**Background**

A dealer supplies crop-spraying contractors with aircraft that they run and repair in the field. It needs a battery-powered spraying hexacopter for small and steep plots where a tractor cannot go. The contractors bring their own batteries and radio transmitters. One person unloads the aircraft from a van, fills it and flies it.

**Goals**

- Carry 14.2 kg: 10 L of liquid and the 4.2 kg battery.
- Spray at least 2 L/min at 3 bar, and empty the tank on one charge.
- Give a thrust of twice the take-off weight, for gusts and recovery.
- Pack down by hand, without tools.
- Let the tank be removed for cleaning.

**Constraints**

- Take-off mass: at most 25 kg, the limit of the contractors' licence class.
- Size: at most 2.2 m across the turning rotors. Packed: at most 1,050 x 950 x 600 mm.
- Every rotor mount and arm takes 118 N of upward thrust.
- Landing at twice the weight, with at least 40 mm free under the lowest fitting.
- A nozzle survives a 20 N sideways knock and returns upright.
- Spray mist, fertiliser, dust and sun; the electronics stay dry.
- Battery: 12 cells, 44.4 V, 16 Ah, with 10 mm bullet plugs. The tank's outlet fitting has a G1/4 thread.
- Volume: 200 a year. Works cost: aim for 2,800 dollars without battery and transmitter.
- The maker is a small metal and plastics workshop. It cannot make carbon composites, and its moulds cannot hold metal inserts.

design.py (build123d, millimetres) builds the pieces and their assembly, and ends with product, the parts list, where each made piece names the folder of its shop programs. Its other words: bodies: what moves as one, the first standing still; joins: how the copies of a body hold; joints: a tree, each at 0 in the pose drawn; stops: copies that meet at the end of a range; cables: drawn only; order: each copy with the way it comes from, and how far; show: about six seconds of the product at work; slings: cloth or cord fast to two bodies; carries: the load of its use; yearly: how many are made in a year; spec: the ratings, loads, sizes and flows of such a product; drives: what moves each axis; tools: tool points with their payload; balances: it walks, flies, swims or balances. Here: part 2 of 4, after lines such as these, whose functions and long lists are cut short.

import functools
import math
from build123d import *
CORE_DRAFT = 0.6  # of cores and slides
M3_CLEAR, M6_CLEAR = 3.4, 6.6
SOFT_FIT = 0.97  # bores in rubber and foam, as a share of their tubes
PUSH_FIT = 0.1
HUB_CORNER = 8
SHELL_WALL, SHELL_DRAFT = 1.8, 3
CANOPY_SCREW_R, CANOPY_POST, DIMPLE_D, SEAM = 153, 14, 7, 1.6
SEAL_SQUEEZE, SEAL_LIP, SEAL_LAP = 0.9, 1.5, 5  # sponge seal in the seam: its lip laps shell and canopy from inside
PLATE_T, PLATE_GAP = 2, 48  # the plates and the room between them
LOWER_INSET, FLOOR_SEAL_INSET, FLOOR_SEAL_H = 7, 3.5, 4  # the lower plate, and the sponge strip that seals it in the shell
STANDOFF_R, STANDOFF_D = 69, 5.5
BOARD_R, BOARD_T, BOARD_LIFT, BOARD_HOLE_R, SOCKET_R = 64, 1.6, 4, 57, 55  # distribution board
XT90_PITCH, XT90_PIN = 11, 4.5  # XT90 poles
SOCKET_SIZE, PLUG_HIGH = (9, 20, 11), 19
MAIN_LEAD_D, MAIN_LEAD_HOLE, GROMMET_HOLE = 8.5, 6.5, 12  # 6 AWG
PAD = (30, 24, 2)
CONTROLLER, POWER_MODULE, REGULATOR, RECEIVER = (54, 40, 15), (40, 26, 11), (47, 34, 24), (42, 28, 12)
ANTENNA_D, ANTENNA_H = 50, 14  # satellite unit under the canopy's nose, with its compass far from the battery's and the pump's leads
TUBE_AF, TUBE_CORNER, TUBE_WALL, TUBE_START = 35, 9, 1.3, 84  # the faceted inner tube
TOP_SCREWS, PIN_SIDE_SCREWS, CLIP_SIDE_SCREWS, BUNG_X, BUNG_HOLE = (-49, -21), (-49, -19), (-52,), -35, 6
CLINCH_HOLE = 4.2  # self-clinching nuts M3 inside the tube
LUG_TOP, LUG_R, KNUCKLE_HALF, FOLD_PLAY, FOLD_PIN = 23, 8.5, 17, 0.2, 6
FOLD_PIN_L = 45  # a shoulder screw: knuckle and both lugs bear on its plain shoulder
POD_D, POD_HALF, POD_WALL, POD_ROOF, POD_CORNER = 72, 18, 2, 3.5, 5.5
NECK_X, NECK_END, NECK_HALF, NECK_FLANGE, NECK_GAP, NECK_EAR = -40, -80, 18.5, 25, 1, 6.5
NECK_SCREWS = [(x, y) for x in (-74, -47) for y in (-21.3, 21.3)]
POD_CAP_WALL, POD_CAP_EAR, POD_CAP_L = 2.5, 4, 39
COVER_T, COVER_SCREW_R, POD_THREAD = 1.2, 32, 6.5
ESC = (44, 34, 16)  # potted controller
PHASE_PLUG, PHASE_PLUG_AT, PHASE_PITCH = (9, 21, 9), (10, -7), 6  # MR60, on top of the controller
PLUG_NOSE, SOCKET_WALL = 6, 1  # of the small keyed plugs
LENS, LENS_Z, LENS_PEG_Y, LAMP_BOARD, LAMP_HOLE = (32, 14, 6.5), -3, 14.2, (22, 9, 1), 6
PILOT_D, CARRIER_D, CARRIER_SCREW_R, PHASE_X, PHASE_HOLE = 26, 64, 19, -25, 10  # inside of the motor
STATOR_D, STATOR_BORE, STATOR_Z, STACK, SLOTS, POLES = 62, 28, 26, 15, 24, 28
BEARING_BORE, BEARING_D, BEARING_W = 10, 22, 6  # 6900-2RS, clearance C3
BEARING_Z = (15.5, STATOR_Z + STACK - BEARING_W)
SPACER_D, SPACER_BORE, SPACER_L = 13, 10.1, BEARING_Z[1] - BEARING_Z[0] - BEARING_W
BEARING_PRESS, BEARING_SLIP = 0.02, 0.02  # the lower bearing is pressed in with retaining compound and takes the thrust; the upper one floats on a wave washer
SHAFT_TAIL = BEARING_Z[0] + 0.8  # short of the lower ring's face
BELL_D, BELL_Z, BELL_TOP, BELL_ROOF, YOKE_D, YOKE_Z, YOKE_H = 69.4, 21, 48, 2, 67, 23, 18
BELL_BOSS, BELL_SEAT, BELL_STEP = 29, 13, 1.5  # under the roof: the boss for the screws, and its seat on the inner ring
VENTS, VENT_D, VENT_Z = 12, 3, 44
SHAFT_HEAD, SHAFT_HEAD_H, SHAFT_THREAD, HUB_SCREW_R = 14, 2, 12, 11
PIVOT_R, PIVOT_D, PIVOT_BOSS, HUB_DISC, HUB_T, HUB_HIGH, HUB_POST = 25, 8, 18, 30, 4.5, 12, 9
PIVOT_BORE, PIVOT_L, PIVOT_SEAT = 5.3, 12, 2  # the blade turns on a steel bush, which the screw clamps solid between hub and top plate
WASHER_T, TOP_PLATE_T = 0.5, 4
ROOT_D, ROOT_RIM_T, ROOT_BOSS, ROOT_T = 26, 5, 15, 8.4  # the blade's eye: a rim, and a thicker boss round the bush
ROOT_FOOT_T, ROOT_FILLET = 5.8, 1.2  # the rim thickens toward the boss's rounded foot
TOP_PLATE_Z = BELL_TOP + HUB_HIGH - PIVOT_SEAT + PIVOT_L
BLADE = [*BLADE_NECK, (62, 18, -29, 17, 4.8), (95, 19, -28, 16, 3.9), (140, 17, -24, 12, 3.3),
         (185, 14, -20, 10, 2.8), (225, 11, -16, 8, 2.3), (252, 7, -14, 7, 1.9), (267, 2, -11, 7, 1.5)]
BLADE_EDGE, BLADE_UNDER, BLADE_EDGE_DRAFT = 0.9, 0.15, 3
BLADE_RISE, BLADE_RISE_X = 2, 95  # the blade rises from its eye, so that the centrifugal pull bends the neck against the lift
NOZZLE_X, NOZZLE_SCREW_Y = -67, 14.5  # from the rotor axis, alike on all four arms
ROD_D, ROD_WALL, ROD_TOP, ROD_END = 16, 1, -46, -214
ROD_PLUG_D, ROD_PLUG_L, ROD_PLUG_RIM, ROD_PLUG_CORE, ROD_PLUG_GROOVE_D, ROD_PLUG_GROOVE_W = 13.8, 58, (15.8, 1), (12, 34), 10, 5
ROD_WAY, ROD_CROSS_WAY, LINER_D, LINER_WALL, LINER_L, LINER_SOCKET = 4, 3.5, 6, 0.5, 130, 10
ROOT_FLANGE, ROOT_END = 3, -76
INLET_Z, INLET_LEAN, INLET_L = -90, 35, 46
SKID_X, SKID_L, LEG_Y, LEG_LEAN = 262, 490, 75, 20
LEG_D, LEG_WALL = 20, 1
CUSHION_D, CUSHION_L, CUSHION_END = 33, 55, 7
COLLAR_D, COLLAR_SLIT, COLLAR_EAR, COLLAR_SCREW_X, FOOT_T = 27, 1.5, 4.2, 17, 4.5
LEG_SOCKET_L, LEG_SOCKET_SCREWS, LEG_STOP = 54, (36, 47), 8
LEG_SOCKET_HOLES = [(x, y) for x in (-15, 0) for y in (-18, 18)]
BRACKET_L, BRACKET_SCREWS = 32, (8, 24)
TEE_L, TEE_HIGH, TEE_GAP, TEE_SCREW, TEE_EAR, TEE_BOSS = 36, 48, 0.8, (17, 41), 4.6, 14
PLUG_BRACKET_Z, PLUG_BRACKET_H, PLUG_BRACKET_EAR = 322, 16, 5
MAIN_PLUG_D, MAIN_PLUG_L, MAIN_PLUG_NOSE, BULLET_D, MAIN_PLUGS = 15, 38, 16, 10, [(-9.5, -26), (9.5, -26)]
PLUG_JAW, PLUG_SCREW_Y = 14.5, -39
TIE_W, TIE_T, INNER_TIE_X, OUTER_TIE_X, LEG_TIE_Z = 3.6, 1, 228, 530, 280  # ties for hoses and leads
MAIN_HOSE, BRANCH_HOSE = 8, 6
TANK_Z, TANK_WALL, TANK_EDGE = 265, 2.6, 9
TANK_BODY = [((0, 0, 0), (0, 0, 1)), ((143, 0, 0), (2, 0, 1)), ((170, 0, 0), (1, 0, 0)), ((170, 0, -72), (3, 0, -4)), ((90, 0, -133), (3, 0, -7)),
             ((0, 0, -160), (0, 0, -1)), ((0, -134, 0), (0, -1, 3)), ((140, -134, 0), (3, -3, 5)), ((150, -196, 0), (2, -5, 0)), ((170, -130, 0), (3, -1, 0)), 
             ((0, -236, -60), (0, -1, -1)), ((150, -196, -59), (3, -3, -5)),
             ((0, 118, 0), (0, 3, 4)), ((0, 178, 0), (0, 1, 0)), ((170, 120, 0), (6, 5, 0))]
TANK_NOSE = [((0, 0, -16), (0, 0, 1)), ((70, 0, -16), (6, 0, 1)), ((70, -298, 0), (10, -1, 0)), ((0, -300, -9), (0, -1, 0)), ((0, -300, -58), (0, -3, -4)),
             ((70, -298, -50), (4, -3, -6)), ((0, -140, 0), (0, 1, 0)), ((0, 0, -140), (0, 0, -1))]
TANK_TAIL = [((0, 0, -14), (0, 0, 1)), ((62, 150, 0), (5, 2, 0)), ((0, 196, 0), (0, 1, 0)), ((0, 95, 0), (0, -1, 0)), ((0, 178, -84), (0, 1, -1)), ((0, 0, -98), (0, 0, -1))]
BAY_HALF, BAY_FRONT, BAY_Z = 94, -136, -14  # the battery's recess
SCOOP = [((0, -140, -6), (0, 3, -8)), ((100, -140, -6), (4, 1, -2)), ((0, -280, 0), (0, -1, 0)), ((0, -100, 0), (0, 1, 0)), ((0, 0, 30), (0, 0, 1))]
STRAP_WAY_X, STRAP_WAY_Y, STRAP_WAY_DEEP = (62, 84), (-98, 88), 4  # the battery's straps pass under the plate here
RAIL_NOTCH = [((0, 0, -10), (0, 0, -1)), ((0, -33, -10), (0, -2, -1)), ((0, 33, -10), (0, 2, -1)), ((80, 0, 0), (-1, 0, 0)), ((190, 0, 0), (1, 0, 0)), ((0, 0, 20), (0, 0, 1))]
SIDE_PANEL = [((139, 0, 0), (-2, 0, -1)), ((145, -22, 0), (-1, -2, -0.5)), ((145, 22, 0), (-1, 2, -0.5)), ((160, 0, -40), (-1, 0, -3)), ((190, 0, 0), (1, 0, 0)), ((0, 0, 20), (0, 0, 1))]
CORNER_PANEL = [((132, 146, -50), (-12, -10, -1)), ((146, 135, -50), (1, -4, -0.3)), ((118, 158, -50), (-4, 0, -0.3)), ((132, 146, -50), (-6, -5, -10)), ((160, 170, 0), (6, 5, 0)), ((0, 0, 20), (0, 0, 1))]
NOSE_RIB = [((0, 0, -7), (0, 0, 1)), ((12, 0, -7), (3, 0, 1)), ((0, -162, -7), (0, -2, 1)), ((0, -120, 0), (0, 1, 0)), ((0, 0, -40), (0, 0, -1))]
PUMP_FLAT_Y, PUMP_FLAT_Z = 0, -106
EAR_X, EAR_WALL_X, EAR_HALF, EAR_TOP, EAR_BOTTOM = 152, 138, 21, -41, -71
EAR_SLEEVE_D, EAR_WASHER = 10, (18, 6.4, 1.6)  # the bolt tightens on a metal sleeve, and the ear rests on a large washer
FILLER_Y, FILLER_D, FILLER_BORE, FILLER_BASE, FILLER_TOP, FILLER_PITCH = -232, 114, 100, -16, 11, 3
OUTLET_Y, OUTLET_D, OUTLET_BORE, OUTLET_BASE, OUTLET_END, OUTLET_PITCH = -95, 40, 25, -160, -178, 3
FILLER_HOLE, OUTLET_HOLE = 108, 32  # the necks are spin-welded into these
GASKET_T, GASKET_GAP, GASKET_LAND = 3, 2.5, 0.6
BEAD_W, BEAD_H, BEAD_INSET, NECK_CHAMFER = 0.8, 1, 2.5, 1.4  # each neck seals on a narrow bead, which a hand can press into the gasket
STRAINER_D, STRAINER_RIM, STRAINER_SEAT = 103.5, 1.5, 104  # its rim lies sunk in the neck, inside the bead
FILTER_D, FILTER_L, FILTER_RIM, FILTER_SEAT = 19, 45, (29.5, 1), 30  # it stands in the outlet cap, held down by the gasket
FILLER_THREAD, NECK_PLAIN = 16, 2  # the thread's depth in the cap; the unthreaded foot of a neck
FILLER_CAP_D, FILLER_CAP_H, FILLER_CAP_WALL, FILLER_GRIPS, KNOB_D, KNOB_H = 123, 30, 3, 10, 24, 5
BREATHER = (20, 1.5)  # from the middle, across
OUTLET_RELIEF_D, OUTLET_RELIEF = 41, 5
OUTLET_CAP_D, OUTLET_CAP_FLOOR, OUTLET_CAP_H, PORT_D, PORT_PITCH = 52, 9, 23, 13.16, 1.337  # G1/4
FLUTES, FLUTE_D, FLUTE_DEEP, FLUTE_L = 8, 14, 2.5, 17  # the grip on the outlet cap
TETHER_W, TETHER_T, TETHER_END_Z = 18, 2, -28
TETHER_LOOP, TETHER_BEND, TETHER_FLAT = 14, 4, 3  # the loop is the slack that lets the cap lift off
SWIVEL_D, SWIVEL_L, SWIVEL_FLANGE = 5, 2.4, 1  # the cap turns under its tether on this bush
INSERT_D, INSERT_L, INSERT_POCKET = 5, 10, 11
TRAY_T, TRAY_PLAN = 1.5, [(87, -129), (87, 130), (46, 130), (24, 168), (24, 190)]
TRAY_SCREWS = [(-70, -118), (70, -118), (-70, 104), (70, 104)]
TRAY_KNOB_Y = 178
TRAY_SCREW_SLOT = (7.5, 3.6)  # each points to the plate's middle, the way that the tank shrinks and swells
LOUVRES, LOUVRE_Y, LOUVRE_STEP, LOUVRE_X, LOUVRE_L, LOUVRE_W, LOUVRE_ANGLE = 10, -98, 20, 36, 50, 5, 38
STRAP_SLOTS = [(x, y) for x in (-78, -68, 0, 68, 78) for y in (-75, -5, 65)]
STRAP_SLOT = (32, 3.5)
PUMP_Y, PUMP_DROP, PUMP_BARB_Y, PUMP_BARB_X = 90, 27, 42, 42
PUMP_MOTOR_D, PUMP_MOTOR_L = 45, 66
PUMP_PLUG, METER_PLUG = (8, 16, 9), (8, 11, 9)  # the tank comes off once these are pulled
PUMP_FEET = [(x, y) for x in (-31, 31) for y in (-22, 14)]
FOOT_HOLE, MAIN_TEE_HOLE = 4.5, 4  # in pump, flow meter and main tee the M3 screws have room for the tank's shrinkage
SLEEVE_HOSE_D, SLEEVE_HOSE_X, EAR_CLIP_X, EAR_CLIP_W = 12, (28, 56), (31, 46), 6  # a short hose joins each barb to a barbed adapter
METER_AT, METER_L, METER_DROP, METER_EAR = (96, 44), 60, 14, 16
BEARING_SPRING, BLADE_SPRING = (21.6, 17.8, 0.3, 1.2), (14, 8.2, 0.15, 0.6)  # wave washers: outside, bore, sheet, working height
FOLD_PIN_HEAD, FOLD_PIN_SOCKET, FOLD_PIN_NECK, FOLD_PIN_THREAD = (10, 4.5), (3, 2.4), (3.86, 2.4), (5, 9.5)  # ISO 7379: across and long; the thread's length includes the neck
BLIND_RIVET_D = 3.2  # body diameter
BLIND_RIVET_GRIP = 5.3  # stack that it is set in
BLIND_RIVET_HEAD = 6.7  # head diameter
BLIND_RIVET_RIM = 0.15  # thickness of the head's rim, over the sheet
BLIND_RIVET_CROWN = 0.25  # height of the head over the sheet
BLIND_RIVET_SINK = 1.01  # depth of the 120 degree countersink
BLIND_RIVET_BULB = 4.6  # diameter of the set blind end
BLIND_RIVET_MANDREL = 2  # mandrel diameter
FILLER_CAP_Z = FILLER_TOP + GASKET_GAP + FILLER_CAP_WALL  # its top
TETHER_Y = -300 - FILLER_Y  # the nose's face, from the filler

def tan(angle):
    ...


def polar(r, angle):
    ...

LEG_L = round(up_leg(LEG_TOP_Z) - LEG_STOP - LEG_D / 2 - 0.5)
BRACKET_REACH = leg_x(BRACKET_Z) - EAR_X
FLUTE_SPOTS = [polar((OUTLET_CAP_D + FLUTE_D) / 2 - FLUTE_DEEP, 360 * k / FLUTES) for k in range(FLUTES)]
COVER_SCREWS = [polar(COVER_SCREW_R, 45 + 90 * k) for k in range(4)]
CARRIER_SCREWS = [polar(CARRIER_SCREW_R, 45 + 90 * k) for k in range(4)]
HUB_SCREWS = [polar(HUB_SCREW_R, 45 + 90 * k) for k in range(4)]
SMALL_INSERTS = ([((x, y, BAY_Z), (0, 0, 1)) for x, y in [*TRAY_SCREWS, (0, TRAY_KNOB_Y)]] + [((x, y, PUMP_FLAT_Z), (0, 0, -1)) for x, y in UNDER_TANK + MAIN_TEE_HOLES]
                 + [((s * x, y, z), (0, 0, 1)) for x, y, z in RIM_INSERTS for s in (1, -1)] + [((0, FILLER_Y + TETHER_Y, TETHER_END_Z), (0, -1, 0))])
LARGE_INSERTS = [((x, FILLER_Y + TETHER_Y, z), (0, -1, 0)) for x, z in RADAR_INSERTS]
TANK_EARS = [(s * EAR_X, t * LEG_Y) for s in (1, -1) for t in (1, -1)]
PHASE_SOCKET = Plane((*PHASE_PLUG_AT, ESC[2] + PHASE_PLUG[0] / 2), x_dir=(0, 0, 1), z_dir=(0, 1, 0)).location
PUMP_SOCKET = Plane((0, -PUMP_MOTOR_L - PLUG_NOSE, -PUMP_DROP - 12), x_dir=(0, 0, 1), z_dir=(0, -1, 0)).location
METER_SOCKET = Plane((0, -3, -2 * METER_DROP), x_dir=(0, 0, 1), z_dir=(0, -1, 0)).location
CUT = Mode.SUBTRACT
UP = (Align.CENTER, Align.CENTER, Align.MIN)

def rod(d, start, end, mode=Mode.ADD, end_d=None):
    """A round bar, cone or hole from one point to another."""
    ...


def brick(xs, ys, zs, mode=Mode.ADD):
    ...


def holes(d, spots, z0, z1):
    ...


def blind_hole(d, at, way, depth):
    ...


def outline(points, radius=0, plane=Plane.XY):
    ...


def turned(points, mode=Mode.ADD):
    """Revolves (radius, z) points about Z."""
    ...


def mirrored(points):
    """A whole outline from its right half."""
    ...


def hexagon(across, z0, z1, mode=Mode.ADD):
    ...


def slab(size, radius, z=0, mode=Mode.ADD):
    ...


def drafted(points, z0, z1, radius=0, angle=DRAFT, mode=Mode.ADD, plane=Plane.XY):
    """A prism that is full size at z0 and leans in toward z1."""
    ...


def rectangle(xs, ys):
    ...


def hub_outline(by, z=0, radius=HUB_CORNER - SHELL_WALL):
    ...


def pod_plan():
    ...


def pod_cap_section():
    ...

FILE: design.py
def make_pod_cap():
    with BuildPart() as cap:
        extrude(pod_cap_section(), POD_CAP_L)
        holes(M3_CLEAR, [(x - NECK_END, y) for x, y in NECK_SCREWS], 0, 10)
    return cap.part


def make_pod_cover():
    with BuildPart() as cover:
        extrude(pod_plan(), COVER_T)
        holes(M3_CLEAR, COVER_SCREWS, 0, COVER_T)
    return cover.part


def make_lamp_lens():
    """Its open back lies on z = 0."""
    wide, high, deep = LENS
    with BuildPart() as lens:
        drafted(rectangle((-wide / 2, wide / 2), (-high / 2, high / 2)), 0, deep + 0.1, 3, 3)
        with Locations(Location((0, 0, deep - 60), (90, 0, 0))):
            Cylinder(60, 30, mode=Mode.INTERSECT)
        drafted(rectangle((-12.5, 12.5), (-5.3, 5.3)), 0, 3.5, 1, 3, CUT)
        for x in (LENS_PEG_Y, -LENS_PEG_Y):
            rod(2, (x, 0, 0), (x, 0, -2), end_d=1.8)
    return lens.part


def make_lamp_board():
    with BuildPart() as board:
        Box(*LAMP_BOARD, align=UP)
    return board.part


def carrier_profile():
    """Outside and inside, as (radius, z) from the bottom up."""
    low, top, seat, rib = BEARING_Z[0], STATOR_Z + STACK, (BEARING_D - BEARING_PRESS) / 2, BEARING_D / 2 - 1.3
    slip, floor = (BEARING_D + BEARING_SLIP) / 2, BEARING_Z[1] - BEARING_SPRING[3]
    stem = STATOR_BORE / 2 - 0.025  # the stator is bonded on
    outside = [(PILOT_D / 2 - 0.525, low), (PILOT_D / 2 - 0.025, low + 0.5), (PILOT_D / 2 - 0.025, POD_HALF), (CARRIER_D / 2, POD_HALF), (CARRIER_D / 2, POD_HALF + 1.5), (23.5, POD_HALF + 1.5),
               (22, POD_HALF + 4.5), (15.5, POD_HALF + 4.5), (15.5, STATOR_Z), (stem, STATOR_Z), (stem, top - 0.5), (stem - 0.5, top)]
    inside = [(seat + 0.4, low), (seat, low + 0.4), (seat, low + BEARING_W), (rib, low + BEARING_W), (rib, floor), (slip, floor), (slip, top - 0.4), (slip + 0.4, top)]
    return outside, inside


def make_stator_carrier():
    outside, inside = carrier_profile()
    with BuildPart() as carrier:
        turned(outside + inside[::-1])
        holes(3, CARRIER_SCREWS, POD_HALF, STATOR_Z)
        holes(PHASE_HOLE, [(PHASE_X, 0)], POD_HALF, STATOR_Z)
    return carrier.part


def bell_profile():
    """The outside from the rim up, and the inside from the rim to the yoke's shoulder."""
    radius, seat = BELL_D / 2, YOKE_D / 2 + 0.02
    outside = [(radius, BELL_Z), (radius, BELL_TOP - 1.2), (radius - 1.2, BELL_TOP)]
    inside = [(seat + 0.4, BELL_Z), (seat, BELL_Z + 0.4), (seat, YOKE_Z + YOKE_H)]
    return outside, inside


def make_motor_bell():
    outside, inside = bell_profile()
    foot, roof, wall = YOKE_Z + YOKE_H, BELL_TOP - BELL_ROOF, YOKE_D / 2 - 1
    with BuildPart() as bell:
        turned(outside + [(BEARING_BORE / 2 + 0.4, BELL_TOP), (BEARING_BORE / 2, BELL_TOP - 0.4), (BEARING_BORE / 2, foot)] + inside[::-1])
        turned([(BELL_SEAT / 2, foot), (BELL_SEAT / 2, foot + BELL_STEP), (BELL_BOSS / 2, foot + BELL_STEP), (BELL_BOSS / 2, roof), (wall, roof), (wall, foot)], CUT)
        holes(3, HUB_SCREWS, BELL_Z, BELL_TOP)
        for k in range(VENTS):
            rod(VENT_D, (*polar(BELL_D / 2 - 4, 360 * k / VENTS), VENT_Z), (*polar(BELL_D / 2 + 1, 360 * k / VENTS), VENT_Z), CUT)
    return bell.part


def shaft_profile():
    radius, low, foot, head = BEARING_BORE / 2, SHAFT_TAIL, STATOR_Z + STACK, SHAFT_HEAD / 2 - 0.02
    return [(radius - 0.5, low), (radius, low + 0.5), (radius, foot + 0.2), (radius + 0.02, foot + 0.7), (radius + 0.02, BELL_TOP),
            (head, BELL_TOP), (head, BELL_TOP + SHAFT_HEAD_H - 0.4), (head - 0.4, BELL_TOP + SHAFT_HEAD_H)]


def make_motor_shaft():
    with BuildPart() as shaft:
        turned([(0, SHAFT_TAIL), *shaft_profile(), (0, BELL_TOP + SHAFT_HEAD_H)])
        blind_hole(6, (0, 0, SHAFT_TAIL), (0, 0, 1), SHAFT_THREAD)
    return shaft.part


def make_bearing_spacer():
    return flat_ring(SPACER_D, SPACER_BORE, SPACER_L)


def propeller_hub_blank():
    with BuildPart() as hub:
        with BuildSketch() as plan:
            SlotCenterToCenter(2 * PIVOT_R, PIVOT_BOSS)
            Circle(HUB_DISC / 2)
            fillet(plan.vertices().filter_by(lambda v: abs(v.X) < HUB_DISC / 2), 4.5)
        extrude(amount=HUB_T)
        for x in (PIVOT_R, -PIVOT_R):
            rod(PIVOT_BOSS, (x, 0, 0), (x, 0, HUB_HIGH))
        rod(HUB_POST, (0, 0, 0), (0, 0, TOP_PLATE_Z - BELL_TOP - 0.3))
        holes(SHAFT_HEAD, [(0, 0)], 0, SHAFT_HEAD_H + 0.2)
    return hub.part


def make_propeller_hub():
    with BuildPart() as hub:
        add(propeller_hub_blank())
        holes(M3_CLEAR, HUB_SCREWS, 0, HUB_T)
        holes(5, [(PIVOT_R, 0), (-PIVOT_R, 0)], 0, HUB_HIGH)
        holes(PIVOT_D + 0.05, [(PIVOT_R, 0), (-PIVOT_R, 0)], HUB_HIGH - PIVOT_SEAT, HUB_HIGH)
    return hub.part


def make_blade_clamp():
    with BuildPart() as plate:
        with BuildSketch() as plan:
            Rectangle(2 * PIVOT_R, 10)
            with Locations((PIVOT_R, 0), (-PIVOT_R, 0)):
                Circle(PIVOT_BOSS / 2)
            fillet(plan.vertices().filter_by(lambda v: abs(abs(v.Y) - 5) < 0.01), 6)
        extrude(amount=TOP_PLATE_T)
        holes(PIVOT_BORE, [(PIVOT_R, 0), (-PIVOT_R, 0)], 0, TOP_PLATE_T)
    return plate.part


def chord_z(x, y, angle):
    return BLADE_RISE * min(x / BLADE_RISE_X, 1) + y * tan(angle)


def blade_section(x, lead, trail, angle, thick, edge=BLADE_EDGE, under=BLADE_UNDER):
    """A cambered section about its chord line, with blunt edges that are crowned for draft."""
    crown = edge / 2 * tan(BLADE_EDGE_DRAFT)
    def face(share, side):
        return [Vector(x, y, chord_z(x, y, angle) + side * (edge / 2 + share * (thick - edge) * full))
                for f, full in ((0, 0), (0.08, 0.55), (0.3, 1), (0.65, 0.72), (1, 0)) for y in [lead - crown + f * (trail - lead + 2 * crown)]]
    def flank(start, y, end):
        return Edge.make_spline([start, Vector(x, y, chord_z(x, y, angle)), end], parameters=[0, 0.5, 1])
    upper, lower = face(1 - under, 1), face(under, -1)
    steps = [0, 0.1, 0.32, 0.66, 1]
    return Wire([Edge.make_spline(upper, parameters=steps), flank(upper[-1], trail, lower[-1]),
                 Edge.make_spline(lower, parameters=steps), flank(lower[0], lead, upper[0])])


@functools.cache
def blade_moulding():
    eye = [(0, ROOT_T / 2), (ROOT_BOSS / 2 - 0.5, ROOT_T / 2), (ROOT_BOSS / 2, ROOT_FOOT_T / 2), (ROOT_D / 2 - 0.1, ROOT_RIM_T / 2)]
    with BuildPart() as blade:
        turned([*[(r, -z) for r, z in eye], (ROOT_D / 2, 0), *reversed(eye)])
        fillet(blade.edges().filter_by(GeomType.CIRCLE).filter_by(lambda edge: math.isclose(edge.radius, ROOT_BOSS / 2)), ROOT_FILLET)
        add(Solid.make_loft([blade_section(*row) for row in BLADE]))
        holes(PIVOT_D + 0.2, [(0, 0)], -ROOT_T, ROOT_T)
    return blade.part


def make_blade_ccw():
    return blade_moulding()


def make_blade_cw():
    with BuildPart() as blade:
        add(blade_moulding())
        mirror(about=Plane.XZ, mode=Mode.REPLACE)
    return blade.part


# ================================================================ nozzles
def make_nozzle_root():
    """It hangs from z = 0."""
    end, seat = ROOT_END + POD_HALF, ROD_TOP + ROD_PLUG_RIM[1] + POD_HALF
    with BuildPart() as root:
        with BuildSketch():
            SlotCenterToCenter(2 * NOZZLE_SCREW_Y - 10, 22.6, rotation=90)
        extrude(amount=-ROOT_FLANGE)
        turned([(0, -1), (11.2, -1), (10.2, end + 1), (9.4, end), (0, end)])
        rod(ROD_D * SOFT_FIT, (0, 0, seat), (0, 0, end), CUT)
        rod(ROD_D + 0.6, (0, 0, 0), (0, 0, seat + 3), CUT, ROD_D - 0.8)
        holes(M3_CLEAR, [(0, NOZZLE_SCREW_Y), (0, -NOZZLE_SCREW_Y)], -ROOT_FLANGE, 0)
    return root.part


def make_nozzle_rod():
    with BuildPart() as tube:
        rod(ROD_D, (0, 0, 0), (0, 0, ROD_END - ROD_TOP))
        rod(ROD_D - 2 * ROD_WALL, (0, 0, 0), (0, 0, ROD_END - ROD_TOP), CUT)
        rod(ROD_WAY, (0, 0, INLET_Z - ROD_TOP), (-ROD_D, 0, INLET_Z - ROD_TOP), CUT)
    return tube.part


def rod_plug_profile():
    """From the nose up; the rim lies on the rod's end, at z = 0."""
    radius, (rim_d, rim) = ROD_PLUG_D / 2, ROD_PLUG_RIM
    return [(radius - 0.8, -ROD_PLUG_L), (radius, 0.8 - ROD_PLUG_L), (radius, 0), (rim_d / 2, 0), (rim_d / 2, rim)]


def make_rod_plug():
    (core_d, core_l), top, inlet = ROD_PLUG_CORE, ROD_PLUG_RIM[1], INLET_Z - ROD_TOP
    with BuildPart() as plug:
        turned([(0, -ROD_PLUG_L), *rod_plug_profile(), (0, top)])
        turned(rectangle((ROD_PLUG_GROOVE_D / 2, ROD_D / 2), (inlet - ROD_PLUG_GROOVE_W / 2, inlet + ROD_PLUG_GROOVE_W / 2)), CUT)  # meets the inlet at any turn
        rod(ROD_CROSS_WAY, (-ROD_D, 0, inlet), (ROD_D, 0, inlet), CUT)
        holes(ROD_WAY, [(0, 0)], -ROD_PLUG_L, inlet + ROD_WAY / 2)
        holes(LINER_D + 0.1, [(0, 0)], -ROD_PLUG_L, LINER_SOCKET - ROD_PLUG_L)
        holes(core_d, [(0, 0)], top - core_l, top)
    return plug.part


def make_rod_liner():
    return flat_ring(LINER_D, LINER_D - 2 * LINER_WALL, LINER_L)


# ================================================================ landing gear
def leg_tube(length):
    with BuildPart() as tube:
        rod(LEG_D, (0, 0, 0), (0, 0, length))
        rod(LEG_D - 2 * LEG_WALL, (0, 0, 0), (0, 0, length), CUT)
    return tube.part


def make_leg():
    return leg_tube(LEG_L)


def make_skid():
    with BuildPart() as skid:
        add(leg_tube(SKID_L))
        for z in (SKID_L / 2 - LEG_Y, SKID_L / 2 + LEG_Y):
            rod(3.2, (-LEG_D, 0, z), (LEG_D, 0, z), CUT)
    return skid.part


def make_skid_cushion():
    radius = CUSHION_D / 2
    with BuildPart() as cushion:
        Cylinder(radius, CUSHION_L, align=UP)
        fillet(cushion.edges().filter_by(GeomType.CIRCLE), 3)
        with Locations(*[(0, 0, z) for z in range(14, 48, 8)]):
            Torus(radius + 1.4, 2, mode=CUT)
        rod(LEG_D * SOFT_FIT, (0, 0, CUSHION_END), (0, 0, CUSHION_L), CUT)
    return cushion.part


@functools.cache
def tee_moulding():
    """One of two like halves: the leg along Z, the skid along Y."""
    ear_y, ear_z = TEE_SCREW
    with BuildPart() as tee:
        rod(COLLAR_D, (0, -TEE_L, 0), (0, TEE_L, 0))
        rod(COLLAR_D - 0.4, (0, 0, 0), (0, 0, 2 * TEE_HIGH))
        drafted(rectangle((-TEE_L / 2, TEE_L / 2), (-COLLAR_D, TEE_HIGH)), 0, COLLAR_D, mode=Mode.INTERSECT, plane=Plane.YZ)
        drafted(rectangle((-ear_y - 4.5, ear_y + 4.5), (ear_z - 5, ear_z + 5)), 0, TEE_GAP / 2 + TEE_EAR, 3, 2, plane=Plane.YZ)
        rod(9, (0, 0, 0), (TEE_BOSS, 0, 0), end_d=8.4)
        rod(LEG_D, (0, -TEE_L, 0), (0, TEE_L, 0), CUT)
        rod(LEG_D, (0, 0, 0), (0, 0, 2 * TEE_HIGH), CUT)
        brick((-1, TEE_GAP / 2), (-30, 30), (-30, 60), CUT)
    return tee.part


def make_tee_half():
    ear_y, ear_z = TEE_SCREW
    with BuildPart() as tee:
        add(tee_moulding())
        for y, z in ((ear_y, ear_z), (-ear_y, ear_z), (0, 0)):
            rod(M3_CLEAR, (0, y, z), (TEE_BOSS, y, z), CUT)
    return tee.part


# The leg socket and the tank bracket are slit collars along Z, which rise from a foot that lies level on the aircraft.
FOOT = Plane((0, 0, 0), x_dir=(1, 0, -tan(LEG_LEAN)), z_dir=(tan(LEG_LEAN), 0, 1))


def collar_ear_y(length, z):
    """The outer face of a collar's ears, at the height z."""
    return COLLAR_SLIT / 2 + COLLAR_EAR + (length - z + 20) * tan(CORE_DRAFT)


def slit_collar(length, foot, gussets=()):
    with BuildPart() as plate:
        drafted(foot, -20, 30, 4)
        split(bisect_by=FOOT.offset(FOOT_T), keep=Keep.BOTTOM)
    with BuildPart() as collar:
        rod(COLLAR_D + 2 * (length + 20) * tan(CORE_DRAFT), (0, 0, -20), (0, 0, length), end_d=COLLAR_D)
        ear = collar_ear_y(length, -20)
        drafted(rectangle((5, COLLAR_SCREW_X + 5), (-ear, ear)), -20, length, angle=CORE_DRAFT)
        add(plate.part)
        for gusset in gussets:
            add(gusset)
        split(bisect_by=FOOT, keep=Keep.TOP)
    return collar.part


def collar_slit(length, start):
    with BuildPart() as slit:
        drafted(rectangle((0, COLLAR_SCREW_X + 12), (-COLLAR_SLIT / 2 - 0.6, COLLAR_SLIT / 2 + 0.6)), length + 1, start, angle=CORE_DRAFT)
    return slit.part


def collar_screw_holes(heights):
    for z in heights:
        rod(M3_CLEAR, (COLLAR_SCREW_X, -10, z), (COLLAR_SCREW_X, 10, z), CUT)


@functools.cache
def leg_socket_moulding():
    with BuildPart() as socket:
        add(slit_collar(LEG_SOCKET_L, rectangle((-15.5, 22.5), (-23.5, 23.5))))
        rod(LEG_D - 0.1, (0, 0, LEG_SOCKET_L), (0, 0, LEG_STOP), CUT, LEG_D - 1.1)
        rod(LEG_D - 3, (0, 0, LEG_STOP), (0, 0, -10), CUT, LEG_D - 3.5)
        add(collar_slit(LEG_SOCKET_L, -12), mode=CUT)
    return socket.part


def make_leg_socket():
    with BuildPart() as socket:
        add(leg_socket_moulding())
        rod(LEG_D, (0, 0, LEG_SOCKET_L), (0, 0, LEG_STOP), CUT)
        rod(LEG_D, (0, 0, LEG_STOP), (0, 0, LEG_STOP - 0.3 * LEG_D), CUT, 0)  # the drill's point
        collar_screw_holes(LEG_SOCKET_SCREWS)
        for x, y in LEG_SOCKET_HOLES:
            rod(M3_CLEAR, FOOT.from_local_coords((-x, y, -1)), FOOT.from_local_coords((-x, y, FOOT_T + 1)), CUT)
    return socket.part


@functools.cache
def tank_bracket_moulding():
    tip = -(BRACKET_REACH + 8) * math.cos(math.radians(LEG_LEAN))
    with BuildPart() as ribs:
        for s in (1, -1):
            drafted(rectangle((tip + 2, -5), (s * 5.1, s * 8.7)), 0, BRACKET_L - 2)
        split(bisect_by=Plane((-12, 0, BRACKET_L - 3), z_dir=(-1, 0, 4)), keep=Keep.BOTTOM)
    with BuildPart() as bracket:
        add(slit_collar(BRACKET_L, rectangle((tip - 1, 0), (-12.5, 12.5)), [ribs.part]))
        rod(LEG_D - 0.1, (0, 0, BRACKET_L), (0, 0, -10), CUT, LEG_D - 1)
        add(collar_slit(BRACKET_L, -12), mode=CUT)
    return bracket.part


def make_tank_bracket():
    with BuildPart() as bracket:
        add(tank_bracket_moulding())
        rod(LEG_D, (0, 0, BRACKET_L), (0, 0, -10), CUT)
        collar_screw_holes(BRACKET_SCREWS)
        rod(M6_CLEAR, FOOT.from_local_coords((-BRACKET_REACH, 0, -1)), FOOT.from_local_coords((-BRACKET_REACH, 0, FOOT_T + 1)), CUT)
    return bracket.part


def make_plug_bracket():
    """A slit collar along Z; behind it one screw shuts two slit sleeves on the main plugs."""
    with BuildPart() as bracket:
        with BuildSketch():
            Circle(COLLAR_D / 2)
            add(outline(rectangle((5, COLLAR_SCREW_X + 4.5), (-PLUG_BRACKET_EAR, PLUG_BRACKET_EAR))))
            add(outline(rectangle((-9, 7), (MAIN_PLUGS[0][1], -5))))
            add(outline(rectangle((-PLUG_JAW, PLUG_JAW), (PLUG_SCREW_Y - 4, PLUG_SCREW_Y + 8)), 1))
            with Locations(*MAIN_PLUGS):
                Circle(MAIN_PLUG_D / 2 + 2.4)
                Circle(MAIN_PLUG_D / 2, mode=CUT)
                Rectangle(COLLAR_SLIT, 20, align=(Align.CENTER, Align.MAX), mode=CUT)
            Circle(LEG_D / 2, mode=CUT)
            add(outline(rectangle((0, 30), (-COLLAR_SLIT / 2, COLLAR_SLIT / 2))), mode=CUT)
        extrude(amount=PLUG_BRACKET_H)
        for plane in (Plane.XZ.shift_origin((COLLAR_SCREW_X, 0, PLUG_BRACKET_H / 2)), Plane.YZ.shift_origin((0, PLUG_SCREW_Y, PLUG_BRACKET_H / 2))):
            with BuildSketch(plane):  # teardrop holes print without support
                Circle(M3_CLEAR / 2)
                Rectangle(M3_CLEAR / 2, M3_CLEAR / 2, rotation=45, align=Align.MIN)
            extrude(amount=PLUG_JAW, both=True, mode=CUT)
    return bracket.part


# ================================================================ tank
def faceted(facets, radius, grow=0, both=True):
    """A block bounded by flat facets, with its edges rounded; grow moves all its faces outward."""
    planes = [(Vector(s * p[0], p[1], p[2]), Vector(s * n[0], n[1], n[2]).normalized()) for p, n in facets for s in ((1, -1) if n[0] and both else (1,))]
    with BuildPart() as block:
        Box(900, 900, 900)
        for point, way in planes:
            split(bisect_by=Plane(point - way * radius, z_dir=way), keep=Keep.BOTTOM)
        offset(amount=radius + grow, kind=Kind.ARC)
    return block.part


def neck_profile(d, bore, hole, length, seat=0):
    """The outside of a threaded neck from its pilot up to its bead, and the inside back down; a strainer lies in the seat."""
    crest, face = d / 2 - BEAD_INSET, length - BEAD_H
    outside = [(hole / 2 - 0.6, -TANK_WALL), (hole / 2 - 0.1, 0.5 - TANK_WALL), (hole / 2 - 0.1, 0), (d / 2, 0), (d / 2, length - NECK_CHAMFER),
               (crest + BEAD_H / 4, length - BEAD_H / 2), (crest, length)]
    mouth = [(seat / 2, face), (seat / 2, face - STRAINER_RIM), (bore / 2, face - STRAINER_RIM)] if seat else [(bore / 2, face)]
    return outside, [(crest - BEAD_W, length), (crest - BEAD_W, face), *mouth, (bore / 2, -TANK_WALL)]

FILLER_NECK = neck_profile(FILLER_D, FILLER_BORE, FILLER_HOLE, FILLER_TOP - FILLER_BASE, STRAINER_SEAT)
OUTLET_NECK = neck_profile(OUTLET_D, OUTLET_BORE, OUTLET_HOLE, OUTLET_BASE - OUTLET_END)


def neck(outside, inside):
    with BuildPart() as ring:
        turned(outside + inside)
    return ring.part


def make_filler_neck():
    return neck(*FILLER_NECK)


def make_outlet_neck():
    return neck(*OUTLET_NECK)


def ear_pocket(z, up, wall):
    """The room above or below one of the ears by which the tank hangs."""
    with BuildPart() as pocket:
        with BuildSketch(Plane((0, 0, z - up * wall), z_dir=(0, 0, up), x_dir=(1, 0, 0))):
            with Locations((EAR_WALL_X + 40, 0)):
                RectangleRounded(80 + 2 * wall, 2 * (EAR_HALF + wall), 7 + wall)
        extrude(amount=70, taper=-3)
        fillet(pocket.faces().sort_by(Axis.Z)[::up][0].edges(), 3 + wall)
    return pocket.part


def strap_way(side, wall):
    (near, far), (front, back) = STRAP_WAY_X, STRAP_WAY_Y
    facets = [((0, 0, BAY_Z - STRAP_WAY_DEEP), (0, 0, -1)), ((side * near, 0, BAY_Z), (-2 * side, 0, -1)), ((side * far, 0, BAY_Z), (2 * side, 0, -1)),
              ((0, front, BAY_Z), (0, -2, -1)), ((0, back, BAY_Z), (0, 2, -1)), ((0, 0, BAY_Z + 5), (0, 0, 1))]
    return faceted(facets, 2, wall, both=False)


def recess_pair(facets, wall):
    return [faceted([((s * p[0], *p[1:]), (s * n[0], *n[1:])) for p, n in facets], 3, wall, both=False) for s in (1, -1)]


def insert_room(wall):
    """An insert's pocket under z = 0, or with a wall the boss that forms round it."""
    with BuildPart() as room:
        rod(INSERT_D + 2 * wall, (0, 0, 2), (0, 0, -INSERT_POCKET - wall))
        if wall:
            fillet(room.faces().sort_by(Axis.Z)[0].edges(), wall)
    return room.part


@functools.cache
def tank_form(wall):
    """The tank's solid shape, or with a wall the room in it."""
    bay = [((0, 0, BAY_Z), (0, 0, -1)), ((BAY_HALF, 0, BAY_Z), (12, 0, -1)), ((0, BAY_FRONT, BAY_Z), (0, -12, -1)), ((0, 260, 0), (0, 1, 0)), ((0, 0, 30), (0, 0, 1))]
    flat = [((0, 0, PUMP_FLAT_Z), (0, 0, 1)), ((0, PUMP_FLAT_Y, PUMP_FLAT_Z), (0, -1, 1)), ((200, 0, 0), (1, 0, 0)), ((0, 260, 0), (0, 1, 0)), ((0, 0, -200), (0, 0, -1))]
    ears = [ear_pocket(z, up, wall) for z, up in ((EAR_TOP, 1), (EAR_BOTTOM, -1))]
    with BuildPart() as form:
        add(faceted(TANK_BODY, TANK_EDGE, -wall))
        add(faceted(SCOOP, 4, wall), mode=CUT)
        add(faceted(TANK_NOSE, TANK_EDGE - 2, -wall))
        add(faceted(NOSE_RIB, TANK_EDGE - 3, -wall))
        add(faceted(bay, 4, wall), mode=CUT)
        add(faceted(TANK_TAIL, TANK_EDGE - 2, -wall))
        add(faceted(flat, 10, wall), mode=CUT)
        add([strap_way(side, wall) for side in (1, -1)], mode=CUT)
        for facets in (RAIL_NOTCH, SIDE_PANEL, CORNER_PANEL):
            add(recess_pair(facets, wall), mode=CUT)
        with Locations(*[Location((0, y, 0), (0, 0, a)) for y in (LEG_Y, -LEG_Y) for a in (0, 180)]):
            add(ears, mode=CUT)
        holes(EAR_SLEEVE_D + 0.4 + 2 * wall, TANK_EARS, EAR_BOTTOM - 1, EAR_TOP + 1)
        with Locations(*[Plane(at, z_dir=way).location for at, way in SMALL_INSERTS + LARGE_INSERTS]):
            add(insert_room(wall), mode=CUT)
    return form.part


def make_tank():
    with BuildPart() as tank:
        add(tank_form(0))
        add(tank_form(TANK_WALL), mode=CUT)
        holes(FILLER_HOLE, [(0, FILLER_Y)], FILLER_BASE - 5, FILLER_BASE)
        holes(OUTLET_HOLE, [(0, OUTLET_Y)], OUTLET_BASE + 5, OUTLET_BASE)
    return tank.part


@functools.cache
def filler_cap_room(small):
    """Under the cap, whose top is z = 0; it is moulded small where the thread is cut."""
    wall, start, thread = FILLER_CAP_WALL, -FILLER_CAP_WALL - FILLER_THREAD, (FILLER_D - small) / 2
    with BuildPart() as room:
        turned([(0, -FILLER_CAP_H), (FILLER_D / 2 + 2, -FILLER_CAP_H), (FILLER_D / 2 + 1.7, start), (thread, start), (thread - 0.08 * small, -wall),
                (FILLER_BORE / 2, -wall), (FILLER_BORE / 2 - GASKET_LAND, GASKET_LAND - wall), (KNOB_D / 2 - wall, GASKET_LAND - wall),
                (KNOB_D / 2 - wall - 0.5, KNOB_H - wall), (3.8, KNOB_H - wall), (3.5, GASKET_LAND - wall), (0, GASKET_LAND - wall)])
    return room.part


@functools.cache
def filler_cap_moulding(small=0):
    radius = FILLER_CAP_D / 2
    with BuildPart() as cap:
        turned([(0, -FILLER_CAP_H), (radius, -FILLER_CAP_H), (radius - 0.5, -1), (radius - 2.5, 1.5), (radius - 6, 1.5), (radius - 8, 0),
                (KNOB_D / 2 + 0.5, 0), (KNOB_D / 2 - 0.5, KNOB_H), (0, KNOB_H)])
        for k in range(FILLER_GRIPS):
            x, y = polar(radius + 28.2, 360 * k / FILLER_GRIPS)
            rod(60, (x, y, -FILLER_CAP_H), (x, y, 2), CUT, 61)
        for k in range(3):
            drafted(rectangle((KNOB_D / 2, radius - 7), (-1, 1)), 0, 1.2, angle=8, plane=Plane.XY.rotated((0, 0, 90 + 120 * k)))
        add(filler_cap_room(small), mode=CUT)
        rod(2.4, (0, 0, KNOB_H), (0, 0, -FILLER_CAP_WALL), CUT, 2.2)
    return cap.part


def make_filler_cap():
    with BuildPart() as cap:
        add(filler_cap_moulding())
        holes(3, [(0, 0)], -FILLER_CAP_WALL, KNOB_H)
        holes(BREATHER[1], [(BREATHER[0], 0)], -FILLER_CAP_WALL, 0)
    return cap.part


def flat_ring(outer, inner, thick):
    with BuildPart() as ring:
        Cylinder(outer / 2, thick, align=UP)
        Cylinder(inner / 2, thick, align=UP, mode=CUT)
    return ring.part


def make_filler_gasket():
    return flat_ring(FILLER_D + 0.6, FILLER_BORE, GASKET_T)


def make_outlet_gasket():
    return flat_ring(OUTLET_D - 1, FILTER_D + 0.4, GASKET_T)


def outlet_cap_profile():
    radius, thread = OUTLET_CAP_D / 2, OUTLET_D / 2
    outside = [(radius - 1.5, 0), (radius, 1.5), (radius, OUTLET_CAP_H - 0.5), (radius - 0.5, OUTLET_CAP_H)]
    relief, start = OUTLET_RELIEF_D / 2, OUTLET_CAP_FLOOR + OUTLET_RELIEF
    seat = OUTLET_CAP_FLOOR - FILTER_RIM[1]
    inside = [(PORT_D / 2, 0), (PORT_D / 2, seat), (FILTER_SEAT / 2, seat), (FILTER_SEAT / 2, OUTLET_CAP_FLOOR),
              (relief, OUTLET_CAP_FLOOR), (relief, start), (thread, start), (thread, OUTLET_CAP_H)]
    return outside, inside


def make_outlet_cap():
    outside, inside = outlet_cap_profile()
    with BuildPart() as cap:
        turned(outside + inside[::-1])
        holes(FLUTE_D, FLUTE_SPOTS, 0, FLUTE_L)
    return cap.part


TETHER_DROP = FILLER_CAP_Z + KNOB_H - TETHER_END_Z  # from the knob down to its other screw
TETHER_LOOP_Y = TETHER_Y - TETHER_T - TETHER_BEND - TETHER_FLAT
TETHER_BEND_Z = -2 * TETHER_LOOP - TETHER_T - TETHER_BEND


def make_cap_tether():
    """From the cap's knob at the origin, over its rim, round the loop and down the nose."""
    bend_y, under = TETHER_LOOP_Y + TETHER_FLAT, -2 * TETHER_LOOP
    with BuildPart() as tether:
        for centre, radius, side in (((TETHER_LOOP_Y, -TETHER_LOOP), TETHER_LOOP, (Align.MAX, Align.CENTER)), ((bend_y, TETHER_BEND_Z), TETHER_BEND, Align.MIN)):
            with BuildSketch(Plane.YZ):
                with Locations(centre):
                    Circle(radius + TETHER_T)
                    Circle(radius, mode=CUT)
                    Rectangle(40, 40, align=side, mode=Mode.INTERSECT)
        with BuildSketch(Plane.YZ):
            add(outline(rectangle((TETHER_LOOP_Y, TETHER_W / 2), (0, TETHER_T))))
            add(outline(rectangle((TETHER_LOOP_Y, bend_y), (under - TETHER_T, under))))
            add(outline(rectangle((TETHER_Y - TETHER_T, TETHER_Y), (-TETHER_DROP - 6, TETHER_BEND_Z))))
        extrude(amount=TETHER_W / 2, both=True)
        holes(SWIVEL_D + 0.4, [(0, 0)], 0, TETHER_T)
        rod(M3_CLEAR, (0, TETHER_Y, -TETHER_DROP), (0, TETHER_Y - TETHER_T, -TETHER_DROP), CUT)
    return tether.part


def make_battery_plate():
    with BuildPart() as plate:
        extrude(outline(mirrored(TRAY_PLAN), 6), TRAY_T)
        with BuildSketch():
            for s in (1, -1):
                with Locations(*[(s * LOUVRE_X, LOUVRE_Y + LOUVRE_STEP * k) for k in range(LOUVRES)]):
                    SlotOverall(LOUVRE_L, LOUVRE_W, rotation=s * LOUVRE_ANGLE)
            with Locations(*STRAP_SLOTS):
                SlotOverall(*STRAP_SLOT, rotation=90)
            for x, y in [*TRAY_SCREWS, (0, TRAY_KNOB_Y)]:
                with Locations((x, y)):
                    SlotOverall(*TRAY_SCREW_SLOT, rotation=math.degrees(math.atan2(y, x)))
        extrude(amount=TRAY_T, mode=CUT)
    return plate.part


# ================================================================ bought parts
def shank(d, length):
    turned([(0, 0), (d / 2, 0), (d / 2, 0.12 * d - length), (0.38 * d, -length), (0, -length)])


@functools.cache
def make_cap_screw(d, length):  # ISO 4762
    head, key = {3: (5.5, 2.5), 4: (7, 3), 5: (8.5, 4), 6: (10, 5)}[d]
    with BuildPart() as screw:
        shank(d, length)
        turned([(0, 0), (head / 2, 0), (head / 2, 0.9 * d), (head / 2 - 0.09 * d, d), (0, d)])
        hexagon(key, 0.45 * d, d, CUT)
    return screw.part


@functools.cache
def make_button_screw(d, length):  # ISO 7380
    head, high, key = {3: (5.7, 1.65, 2), 6: (10.5, 3.3, 4)}[d]
    with BuildPart() as screw:
        shank(d, length)
        turned([(0, 0), (head / 2, 0), (head / 2, 0.15 * high), (0.45 * head, 0.4 * high), (0.22 * head, high), (0, high)])
        hexagon(key, 0.4 * high, high, CUT)
    return screw.part


@functools.cache
def make_fold_pin():  # ISO 7379
    (head_d, head), (key, socket), (neck_d, neck), (thread_d, thread_l) = FOLD_PIN_HEAD, FOLD_PIN_SOCKET, FOLD_PIN_NECK, FOLD_PIN_THREAD
    with BuildPart() as screw:
        rod(head_d, (0, 0, 0), (0, 0, head))
        chamfer(screw.edges().group_by(Axis.Z)[-1], 0.4)
        rod(FOLD_PIN, (0, 0, 0), (0, 0, -FOLD_PIN_L))
        chamfer(screw.edges().group_by(Axis.Z)[0], 0.2)
        rod(neck_d, (0, 0, -FOLD_PIN_L), (0, 0, -FOLD_PIN_L - neck))
        rod(thread_d, (0, 0, -FOLD_PIN_L - neck), (0, 0, -FOLD_PIN_L - thread_l))
        chamfer(screw.edges().group_by(Axis.Z)[0], 0.5)
        hexagon(key, head - socket, head, CUT)
    return screw.part


def make_lock_nut(d):  # ISO 10511
    across, body, high = {3: (5.5, 2.4, 4), 4: (7, 3.2, 5), 5: (8, 4.7, 6.2), 6: (10, 5.2, 7)}[d]
    with BuildPart() as nut:
        hexagon(across, 0, body)
        rod(0.94 * across, (0, 0, body), (0, 0, high), end_d=0.8 * across)
        holes(d, [(0, 0)], 0, high)
    return nut.part


def make_wave_washer(outer, inner, thick, high):
    """Three waves, at its working height."""
    wave = (high - thick) / 2
    rims = [Edge.make_spline([(*polar(d / 2, a), wave + polar(wave, 3 * a)[0]) for a in range(0, 360, 10)], periodic=True) for d in (inner, outer)]
    with BuildPart() as washer:
        extrude(Face.make_surface_from_curves(*rims), amount=thick, dir=(0, 0, 1))
    return washer.part


def make_blind_rivet_body():
    bore, back = BLIND_RIVET_MANDREL / 2, -BLIND_RIVET_GRIP
    with BuildPart() as body:
        with BuildSketch(Plane.XZ):
            with BuildLine():
                Polyline((BLIND_RIVET_HEAD / 2, BLIND_RIVET_RIM), (BLIND_RIVET_HEAD / 2, 0), (BLIND_RIVET_D / 2, -BLIND_RIVET_SINK), (BLIND_RIVET_D / 2, back))
                Spline((BLIND_RIVET_D / 2, back), (BLIND_RIVET_BULB / 2, back - 0.4 * BLIND_RIVET_D), (0.54 * BLIND_RIVET_D, back - BLIND_RIVET_D), tangents=((1, 0), (-0.2, -1)))  # swollen by the mandrel
                Polyline((0.54 * BLIND_RIVET_D, back - BLIND_RIVET_D), (bore, back - BLIND_RIVET_D), (bore, BLIND_RIVET_CROWN))
                ThreePointArc((bore, BLIND_RIVET_CROWN), (0.32 * BLIND_RIVET_HEAD, BLIND_RIVET_RIM + 0.72 * (BLIND_RIVET_CROWN - BLIND_RIVET_RIM)), (BLIND_RIVET_HEAD / 2, BLIND_RIVET_RIM))
            make_face()
        revolve(axis=Axis.Z)
    return body.part


def make_blind_rivet_mandrel():
    top, tail = 0.3 * BLIND_RIVET_CROWN, -BLIND_RIVET_GRIP - BLIND_RIVET_D
    with BuildPart() as mandrel:
        with Locations((0, 0, (top + tail) / 2)):
            Cylinder(BLIND_RIVET_MANDREL / 2, top - tail)  # broken off inside the head
        with Locations((0, 0, tail - 0.2 * BLIND_RIVET_D)):
            Cylinder(0.46 * BLIND_RIVET_D, 0.4 * BLIND_RIVET_D)
        fillet(mandrel.edges().group_by(Axis.Z)[0], 0.25 * BLIND_RIVET_D)
    return mandrel.part


def make_clinch_nut():  # M3
    with BuildPart() as nut:
        turned([(1.5, -0.9), (CLINCH_HOLE / 2, -0.9), (CLINCH_HOLE / 2, 0), (3.15, 0), (3.15, 1.5), (1.5, 1.5)])
    return nut.part


def make_tether_bush():
    with BuildPart() as bush:
        turned([(1.6, 0), (SWIVEL_D / 2, 0), (SWIVEL_D / 2, SWIVEL_L), (4.5, SWIVEL_L), (4.5, SWIVEL_L + SWIVEL_FLANGE), (1.6, SWIVEL_L + SWIVEL_FLANGE)])
    return bush.part


def make_ear_clip():
    """As crimped, along Z."""
    with BuildPart() as clip:
        Cylinder(SLEEVE_HOSE_D / 2 + 0.3, EAR_CLIP_W, align=UP)
        brick((-2.5, 2.5), (-SLEEVE_HOSE_D / 2 - 3, 0), (0, EAR_CLIP_W))
        Cylinder(SLEEVE_HOSE_D / 2 - 0.3, EAR_CLIP_W, align=UP, mode=CUT)
    return clip.part


def tie_loop(tube, hose, apart):
    """Two radii, and the band's straight runs between them."""
    down = (tube - hose) / apart
    out = math.sqrt(1 - down ** 2)
    with BuildSketch() as loop:
        Circle(tube)
        with Locations((0, -apart)):
            Circle(hose)
        add(outline(mirrored([(hose * out, -apart - hose * down), (tube * out, -tube * down)])))
    return loop.sketch


def beside(tube, hose):
    """From a tube's axis to that of the hose which is tied to it."""
    return (tube + hose) / 2 + 0.1


def make_tie(tube, hose, corners=None):
    """Round a tube along Z and the hose that lies toward -Y."""
    radius, apart = (corners or tube) / 2, beside(tube, hose)
    with BuildPart() as tie:
        extrude(tie_loop(radius + TIE_T, hose / 2 + TIE_T, apart), TIE_W / 2, both=True)
        brick((-2.5, 2.5), (-apart - hose / 2 - 4, -apart), (-2.5, 2.5))
        extrude(tie_loop(radius, hose / 2, apart), TIE_W, both=True, mode=CUT)
    return tie.part


def make_inner_arm_tie():
    return make_tie(TUBE_AF, BRANCH_HOSE, (TUBE_AF - 2 * TUBE_CORNER) / math.cos(math.pi / 8) + 2 * TUBE_CORNER)


def make_standoff(length):
    with BuildPart() as post:
        hexagon(STANDOFF_D, 0, length)
        holes(3, [(0, 0)], 0, length)
    return post.part


def make_grommet():
    """Its flange lies on z = 0; the cone snaps through the panel."""
    bore, waist, panel = MAIN_LEAD_D / 2, GROMMET_HOLE / 2, PLATE_T
    with BuildPart() as grommet:
        turned([(bore, 2), (7.2, 2), (8, 1.2), (8, 0), (waist, 0), (waist, -panel), (waist + 0.7, -panel), (waist + 0.7, -panel - 0.6), (waist - 0.7, -panel - 3), (bore, -panel - 3)])
    return grommet.part


def make_rim_seal():
    """Its flange lies on the shell's rim, at z = 0."""
    lip = SHELL_WALL + SEAL_LAP * tan(SHELL_DRAFT) / 2
    with BuildPart() as seal:
        extrude(hub_outline(0, radius=HUB_CORNER), SEAM + SEAL_SQUEEZE)
        extrude(hub_outline(lip, 2 - SEAL_LAP), SEAM + 2 * SEAL_LAP - 2)
        extrude(hub_outline(lip + SEAL_LIP), 2 * SEAL_LAP, both=True, mode=CUT)
    return seal.part


def make_floor_seal():
    with BuildPart() as seal:
        extrude(hub_outline(FLOOR_SEAL_INSET), FLOOR_SEAL_H)
        extrude(hub_outline(LOWER_INSET), FLOOR_SEAL_H, mode=CUT)
    return seal.part


def make_bung():
    with BuildPart() as bung:
        turned([(0, 1.6), (4, 1.4), (5.5, 0.6), (5.5, 0), (BUNG_HOLE / SOFT_FIT / 2, 0), (BUNG_HOLE / SOFT_FIT / 2, -2.8), (0, -2.8)])
    return bung.part


def make_tank_insert(d):
    with BuildPart() as insert:
        rod(INSERT_D + PUSH_FIT, (0, 0, 0), (0, 0, -INSERT_L))
        holes(d, [(0, 0)], -INSERT_L, 0)
    return insert.part


def make_tray_knob():
    with BuildPart() as knob:
        shank(3, 7)
        turned([(0, 0), (5, 0), (5, 6), (9, 7), (9, 12), (8, 13), (0, 13)])
    return knob.part


def make_module(size, ports=0):
    with BuildPart() as module:
        slab(size, 3)
        chamfer(module.faces().sort_by(Axis.Z)[-1].edges(), 1)
        if ports:
            with Locations((0, size[1] / 2 - 6, size[2])):
                with GridLocations(5, 0, ports, 1):
                    Box(3, 7, 1, mode=CUT)
    return module.part


def make_pump_regulator():
    with BuildPart() as regulator:
        slab(REGULATOR, 2)
        slab((REGULATOR[0] + 19, 16, 2), 3)
        with Locations((31, 0, 0), (-31, 0, 0)):
            Box(8, 4, 6, mode=CUT)
    return regulator.part


def make_antenna():
    with BuildPart() as antenna:
        Cylinder(ANTENNA_D / 2, ANTENNA_H, align=UP)
        fillet(antenna.faces().sort_by(Axis.Z)[-1].edges(), 5)
    return antenna.part


def make_lead_bush():  # guards the phase leads in the pod's roof
    bore, radius, length = PHASE_HOLE / 2 - 1, PHASE_HOLE / SOFT_FIT / 2, POD_ROOF + 1.5
    with BuildPart() as bush:
        turned([(bore, 1), (radius + 1, 1), (radius + 1, 0), (radius, 0), (radius, 0.5 - length), (radius - 0.5, -length), (bore, -length)])
    return bush.part


def make_pad():
    with BuildPart() as pad:
        Box(*PAD, align=UP)
    return pad.part


def keyed(wide, long):
    return outline([(-wide / 2, -long / 2), (wide / 2, -long / 2), (wide / 2, long / 2 - 2.5), (wide / 2 - 2.5, long / 2), (2.5 - wide / 2, long / 2), (-wide / 2, long / 2 - 2.5)])


def make_arm_socket():  # XT90
    with BuildPart() as socket:
        extrude(keyed(*SOCKET_SIZE[:2]), SOCKET_SIZE[2])
        for y in (XT90_PITCH / 2, -XT90_PITCH / 2):
            rod(XT90_PIN, (0, y, 0), (0, y, -BOARD_T - 1))
            holes(XT90_PIN, [(0, y)], 3, SOCKET_SIZE[2])
    return socket.part


def make_arm_plug():  # XT90
    wide, long, high = SOCKET_SIZE
    with BuildPart() as plug:
        extrude(keyed(wide + 2.4, long + 2.4).moved(Pos(0, 0, 2)), PLUG_HIGH - 2)
        extrude(keyed(wide + 0.1, long + 0.1), high, mode=CUT)
        for y in (XT90_PITCH / 2, -XT90_PITCH / 2):
            rod(XT90_PIN, (0, y, 4), (0, y, high))
    return plug.part


def make_lead_plug(size, tight=PUSH_FIT / 2):
    """A keyed plug: the grip stands on z = 0, the nose below it enters the socket."""
    wide, long, high = size
    with BuildPart() as plug:
        extrude(keyed(wide, long), high)
        extrude(keyed(wide - 2 * SOCKET_WALL + tight, long - 2 * SOCKET_WALL + tight), -PLUG_NOSE)
    return plug.part


def lead_socket(size, mouth):
    with BuildPart() as socket:
        extrude(keyed(*size[:2]), -PLUG_NOSE - 2 * SOCKET_WALL)
        add(make_lead_plug(size, 0), mode=CUT)
    return mouth * socket.part


def make_motor_controller():
    with BuildPart() as controller:
        add(make_module(ESC))
        add(lead_socket(PHASE_PLUG, PHASE_SOCKET))
    return controller.part


def make_main_plug(male):
    """Along Z from its collar. Plus is a socket and minus a pin, so the battery fits one way only."""
    radius, tail, mouth = MAIN_PLUG_D / 2, MAIN_PLUG_NOSE - MAIN_PLUG_L, BULLET_D / 2 + 2 * male
    with BuildPart() as plug:
        turned([(0, tail), (radius - 1, tail), (radius, tail + 2), (radius, 0), (radius + 1, 0), (radius + 1, MAIN_PLUG_NOSE), (mouth, MAIN_PLUG_NOSE), (mouth, 1), (0, 1)])
        if male:
            rod(BULLET_D, (0, 0, 0), (0, 0, MAIN_PLUG_NOSE - 2))
    return plug.part


def make_stator():
    with BuildPart() as stator:
        turned([(STATOR_BORE / 2, 0), (19.5, 0), (19.5, STACK), (STATOR_BORE / 2, STACK)])
        with BuildSketch():
            with PolarLocations(STATOR_D / 2 - 1.2, SLOTS):
                Rectangle(2, 6.4)
        extrude(amount=STACK)
        with BuildSketch(Plane.XY.offset(-2.5)):
            with PolarLocations(0, SLOTS):
                Polygon((19, -2.1), (29, -3.3), (29, 3.3), (19, 2.1), align=None)
        extrude(amount=STACK + 5)
    return stator.part


def make_magnet_ring():
    with BuildPart() as ring:
        turned([(YOKE_D / 2 - 1, 0), (YOKE_D / 2, 0), (YOKE_D / 2, YOKE_H), (YOKE_D / 2 - 1, YOKE_H)])
        with BuildSketch(Plane.XY.offset(STATOR_Z - YOKE_Z)):
            with PolarLocations(STATOR_D / 2 + 1.05, POLES):
                Rectangle(1.3, 5.6)
        extrude(amount=STACK)
    return ring.part


def make_pump():
    """Its feet lie on z = 0 and it hangs below; the head is toward +Y."""
    axis = -PUMP_DROP
    with BuildPart() as pump:
        rod(PUMP_MOTOR_D, (0, -PUMP_MOTOR_L, axis), (0, 0, axis))
        add(lead_socket(PUMP_PLUG, PUMP_SOCKET))
        extrude(outline([(-25, -3), (25, -3), (25, -28), (21, -54), (-21, -54), (-25, -28)], 4, Plane.XZ), -52)
        for x in (9, -9):
            rod(9, (x, 52, axis - 19), (x, 52, axis + 4))  # the ways from the barbs to the valves
        rod(13, (9, 52, axis - 15), (9, 57.5, axis - 15))
        extrude(outline(rectangle((-16, 16), (axis - 2, axis + 13)), 6, Plane.XZ.offset(-52)), -6)
        for x, z in ((0, -50), (20, -32), (-20, -32), (21, -8), (-21, -8)):
            rod(6, (x, 52, z), (x, 54.5, z))  # the head's five screws
        extrude(outline(rectangle((-37, 37), (-28, 20)), 5), -3)
        brick((-12, 12), (-26, 0), (-10, 0))
        for s in (1, -1):
            rod(8, (0, PUMP_BARB_Y, axis), (s * PUMP_BARB_X, PUMP_BARB_Y, axis))
            for x in (30, 36):
                rod(10, (s * x, PUMP_BARB_Y, axis), (s * (x + 6), PUMP_BARB_Y, axis), end_d=8.2)
        rod(5, (-PUMP_BARB_X, PUMP_BARB_Y, axis), (PUMP_BARB_X, PUMP_BARB_Y, axis), CUT)
        holes(FOOT_HOLE, PUMP_FEET, -3, 0)
        rod(30, (0, -52, axis), (0, -8, axis), CUT)
        rod(5.02, (0, -58, axis), (0, 10, axis), CUT)
        rod(22, (0, 10, axis), (0, 24, axis), CUT)
    return pump.part


def make_pump_rotor():
    axis = -PUMP_DROP
    with BuildPart() as rotor:
        rod(5, (0, -57.9, axis), (0, 22, axis))
        rod(29, (0, -51.9, axis), (0, -8.1, axis))
        rod(14, (2, 12, axis), (2, 22, axis))  # the eccentric
    return rotor.part


def make_flow_meter():
    with BuildPart() as meter:
        rod(24, (0, 0, 0), (0, 0, -24))
        slab((2 * METER_EAR + 9, 10, 3), 4, -3)
        rod(12, (0, -METER_L / 2, -METER_DROP), (0, METER_L / 2, -METER_DROP))
        rod(MAIN_HOSE, (0, -METER_L / 2, -METER_DROP), (0, METER_L / 2, -METER_DROP), CUT)
        holes(FOOT_HOLE, [(METER_EAR, 0), (-METER_EAR, 0)], -3, 0)
        add(lead_socket(METER_PLUG, METER_SOCKET))
    return meter.part
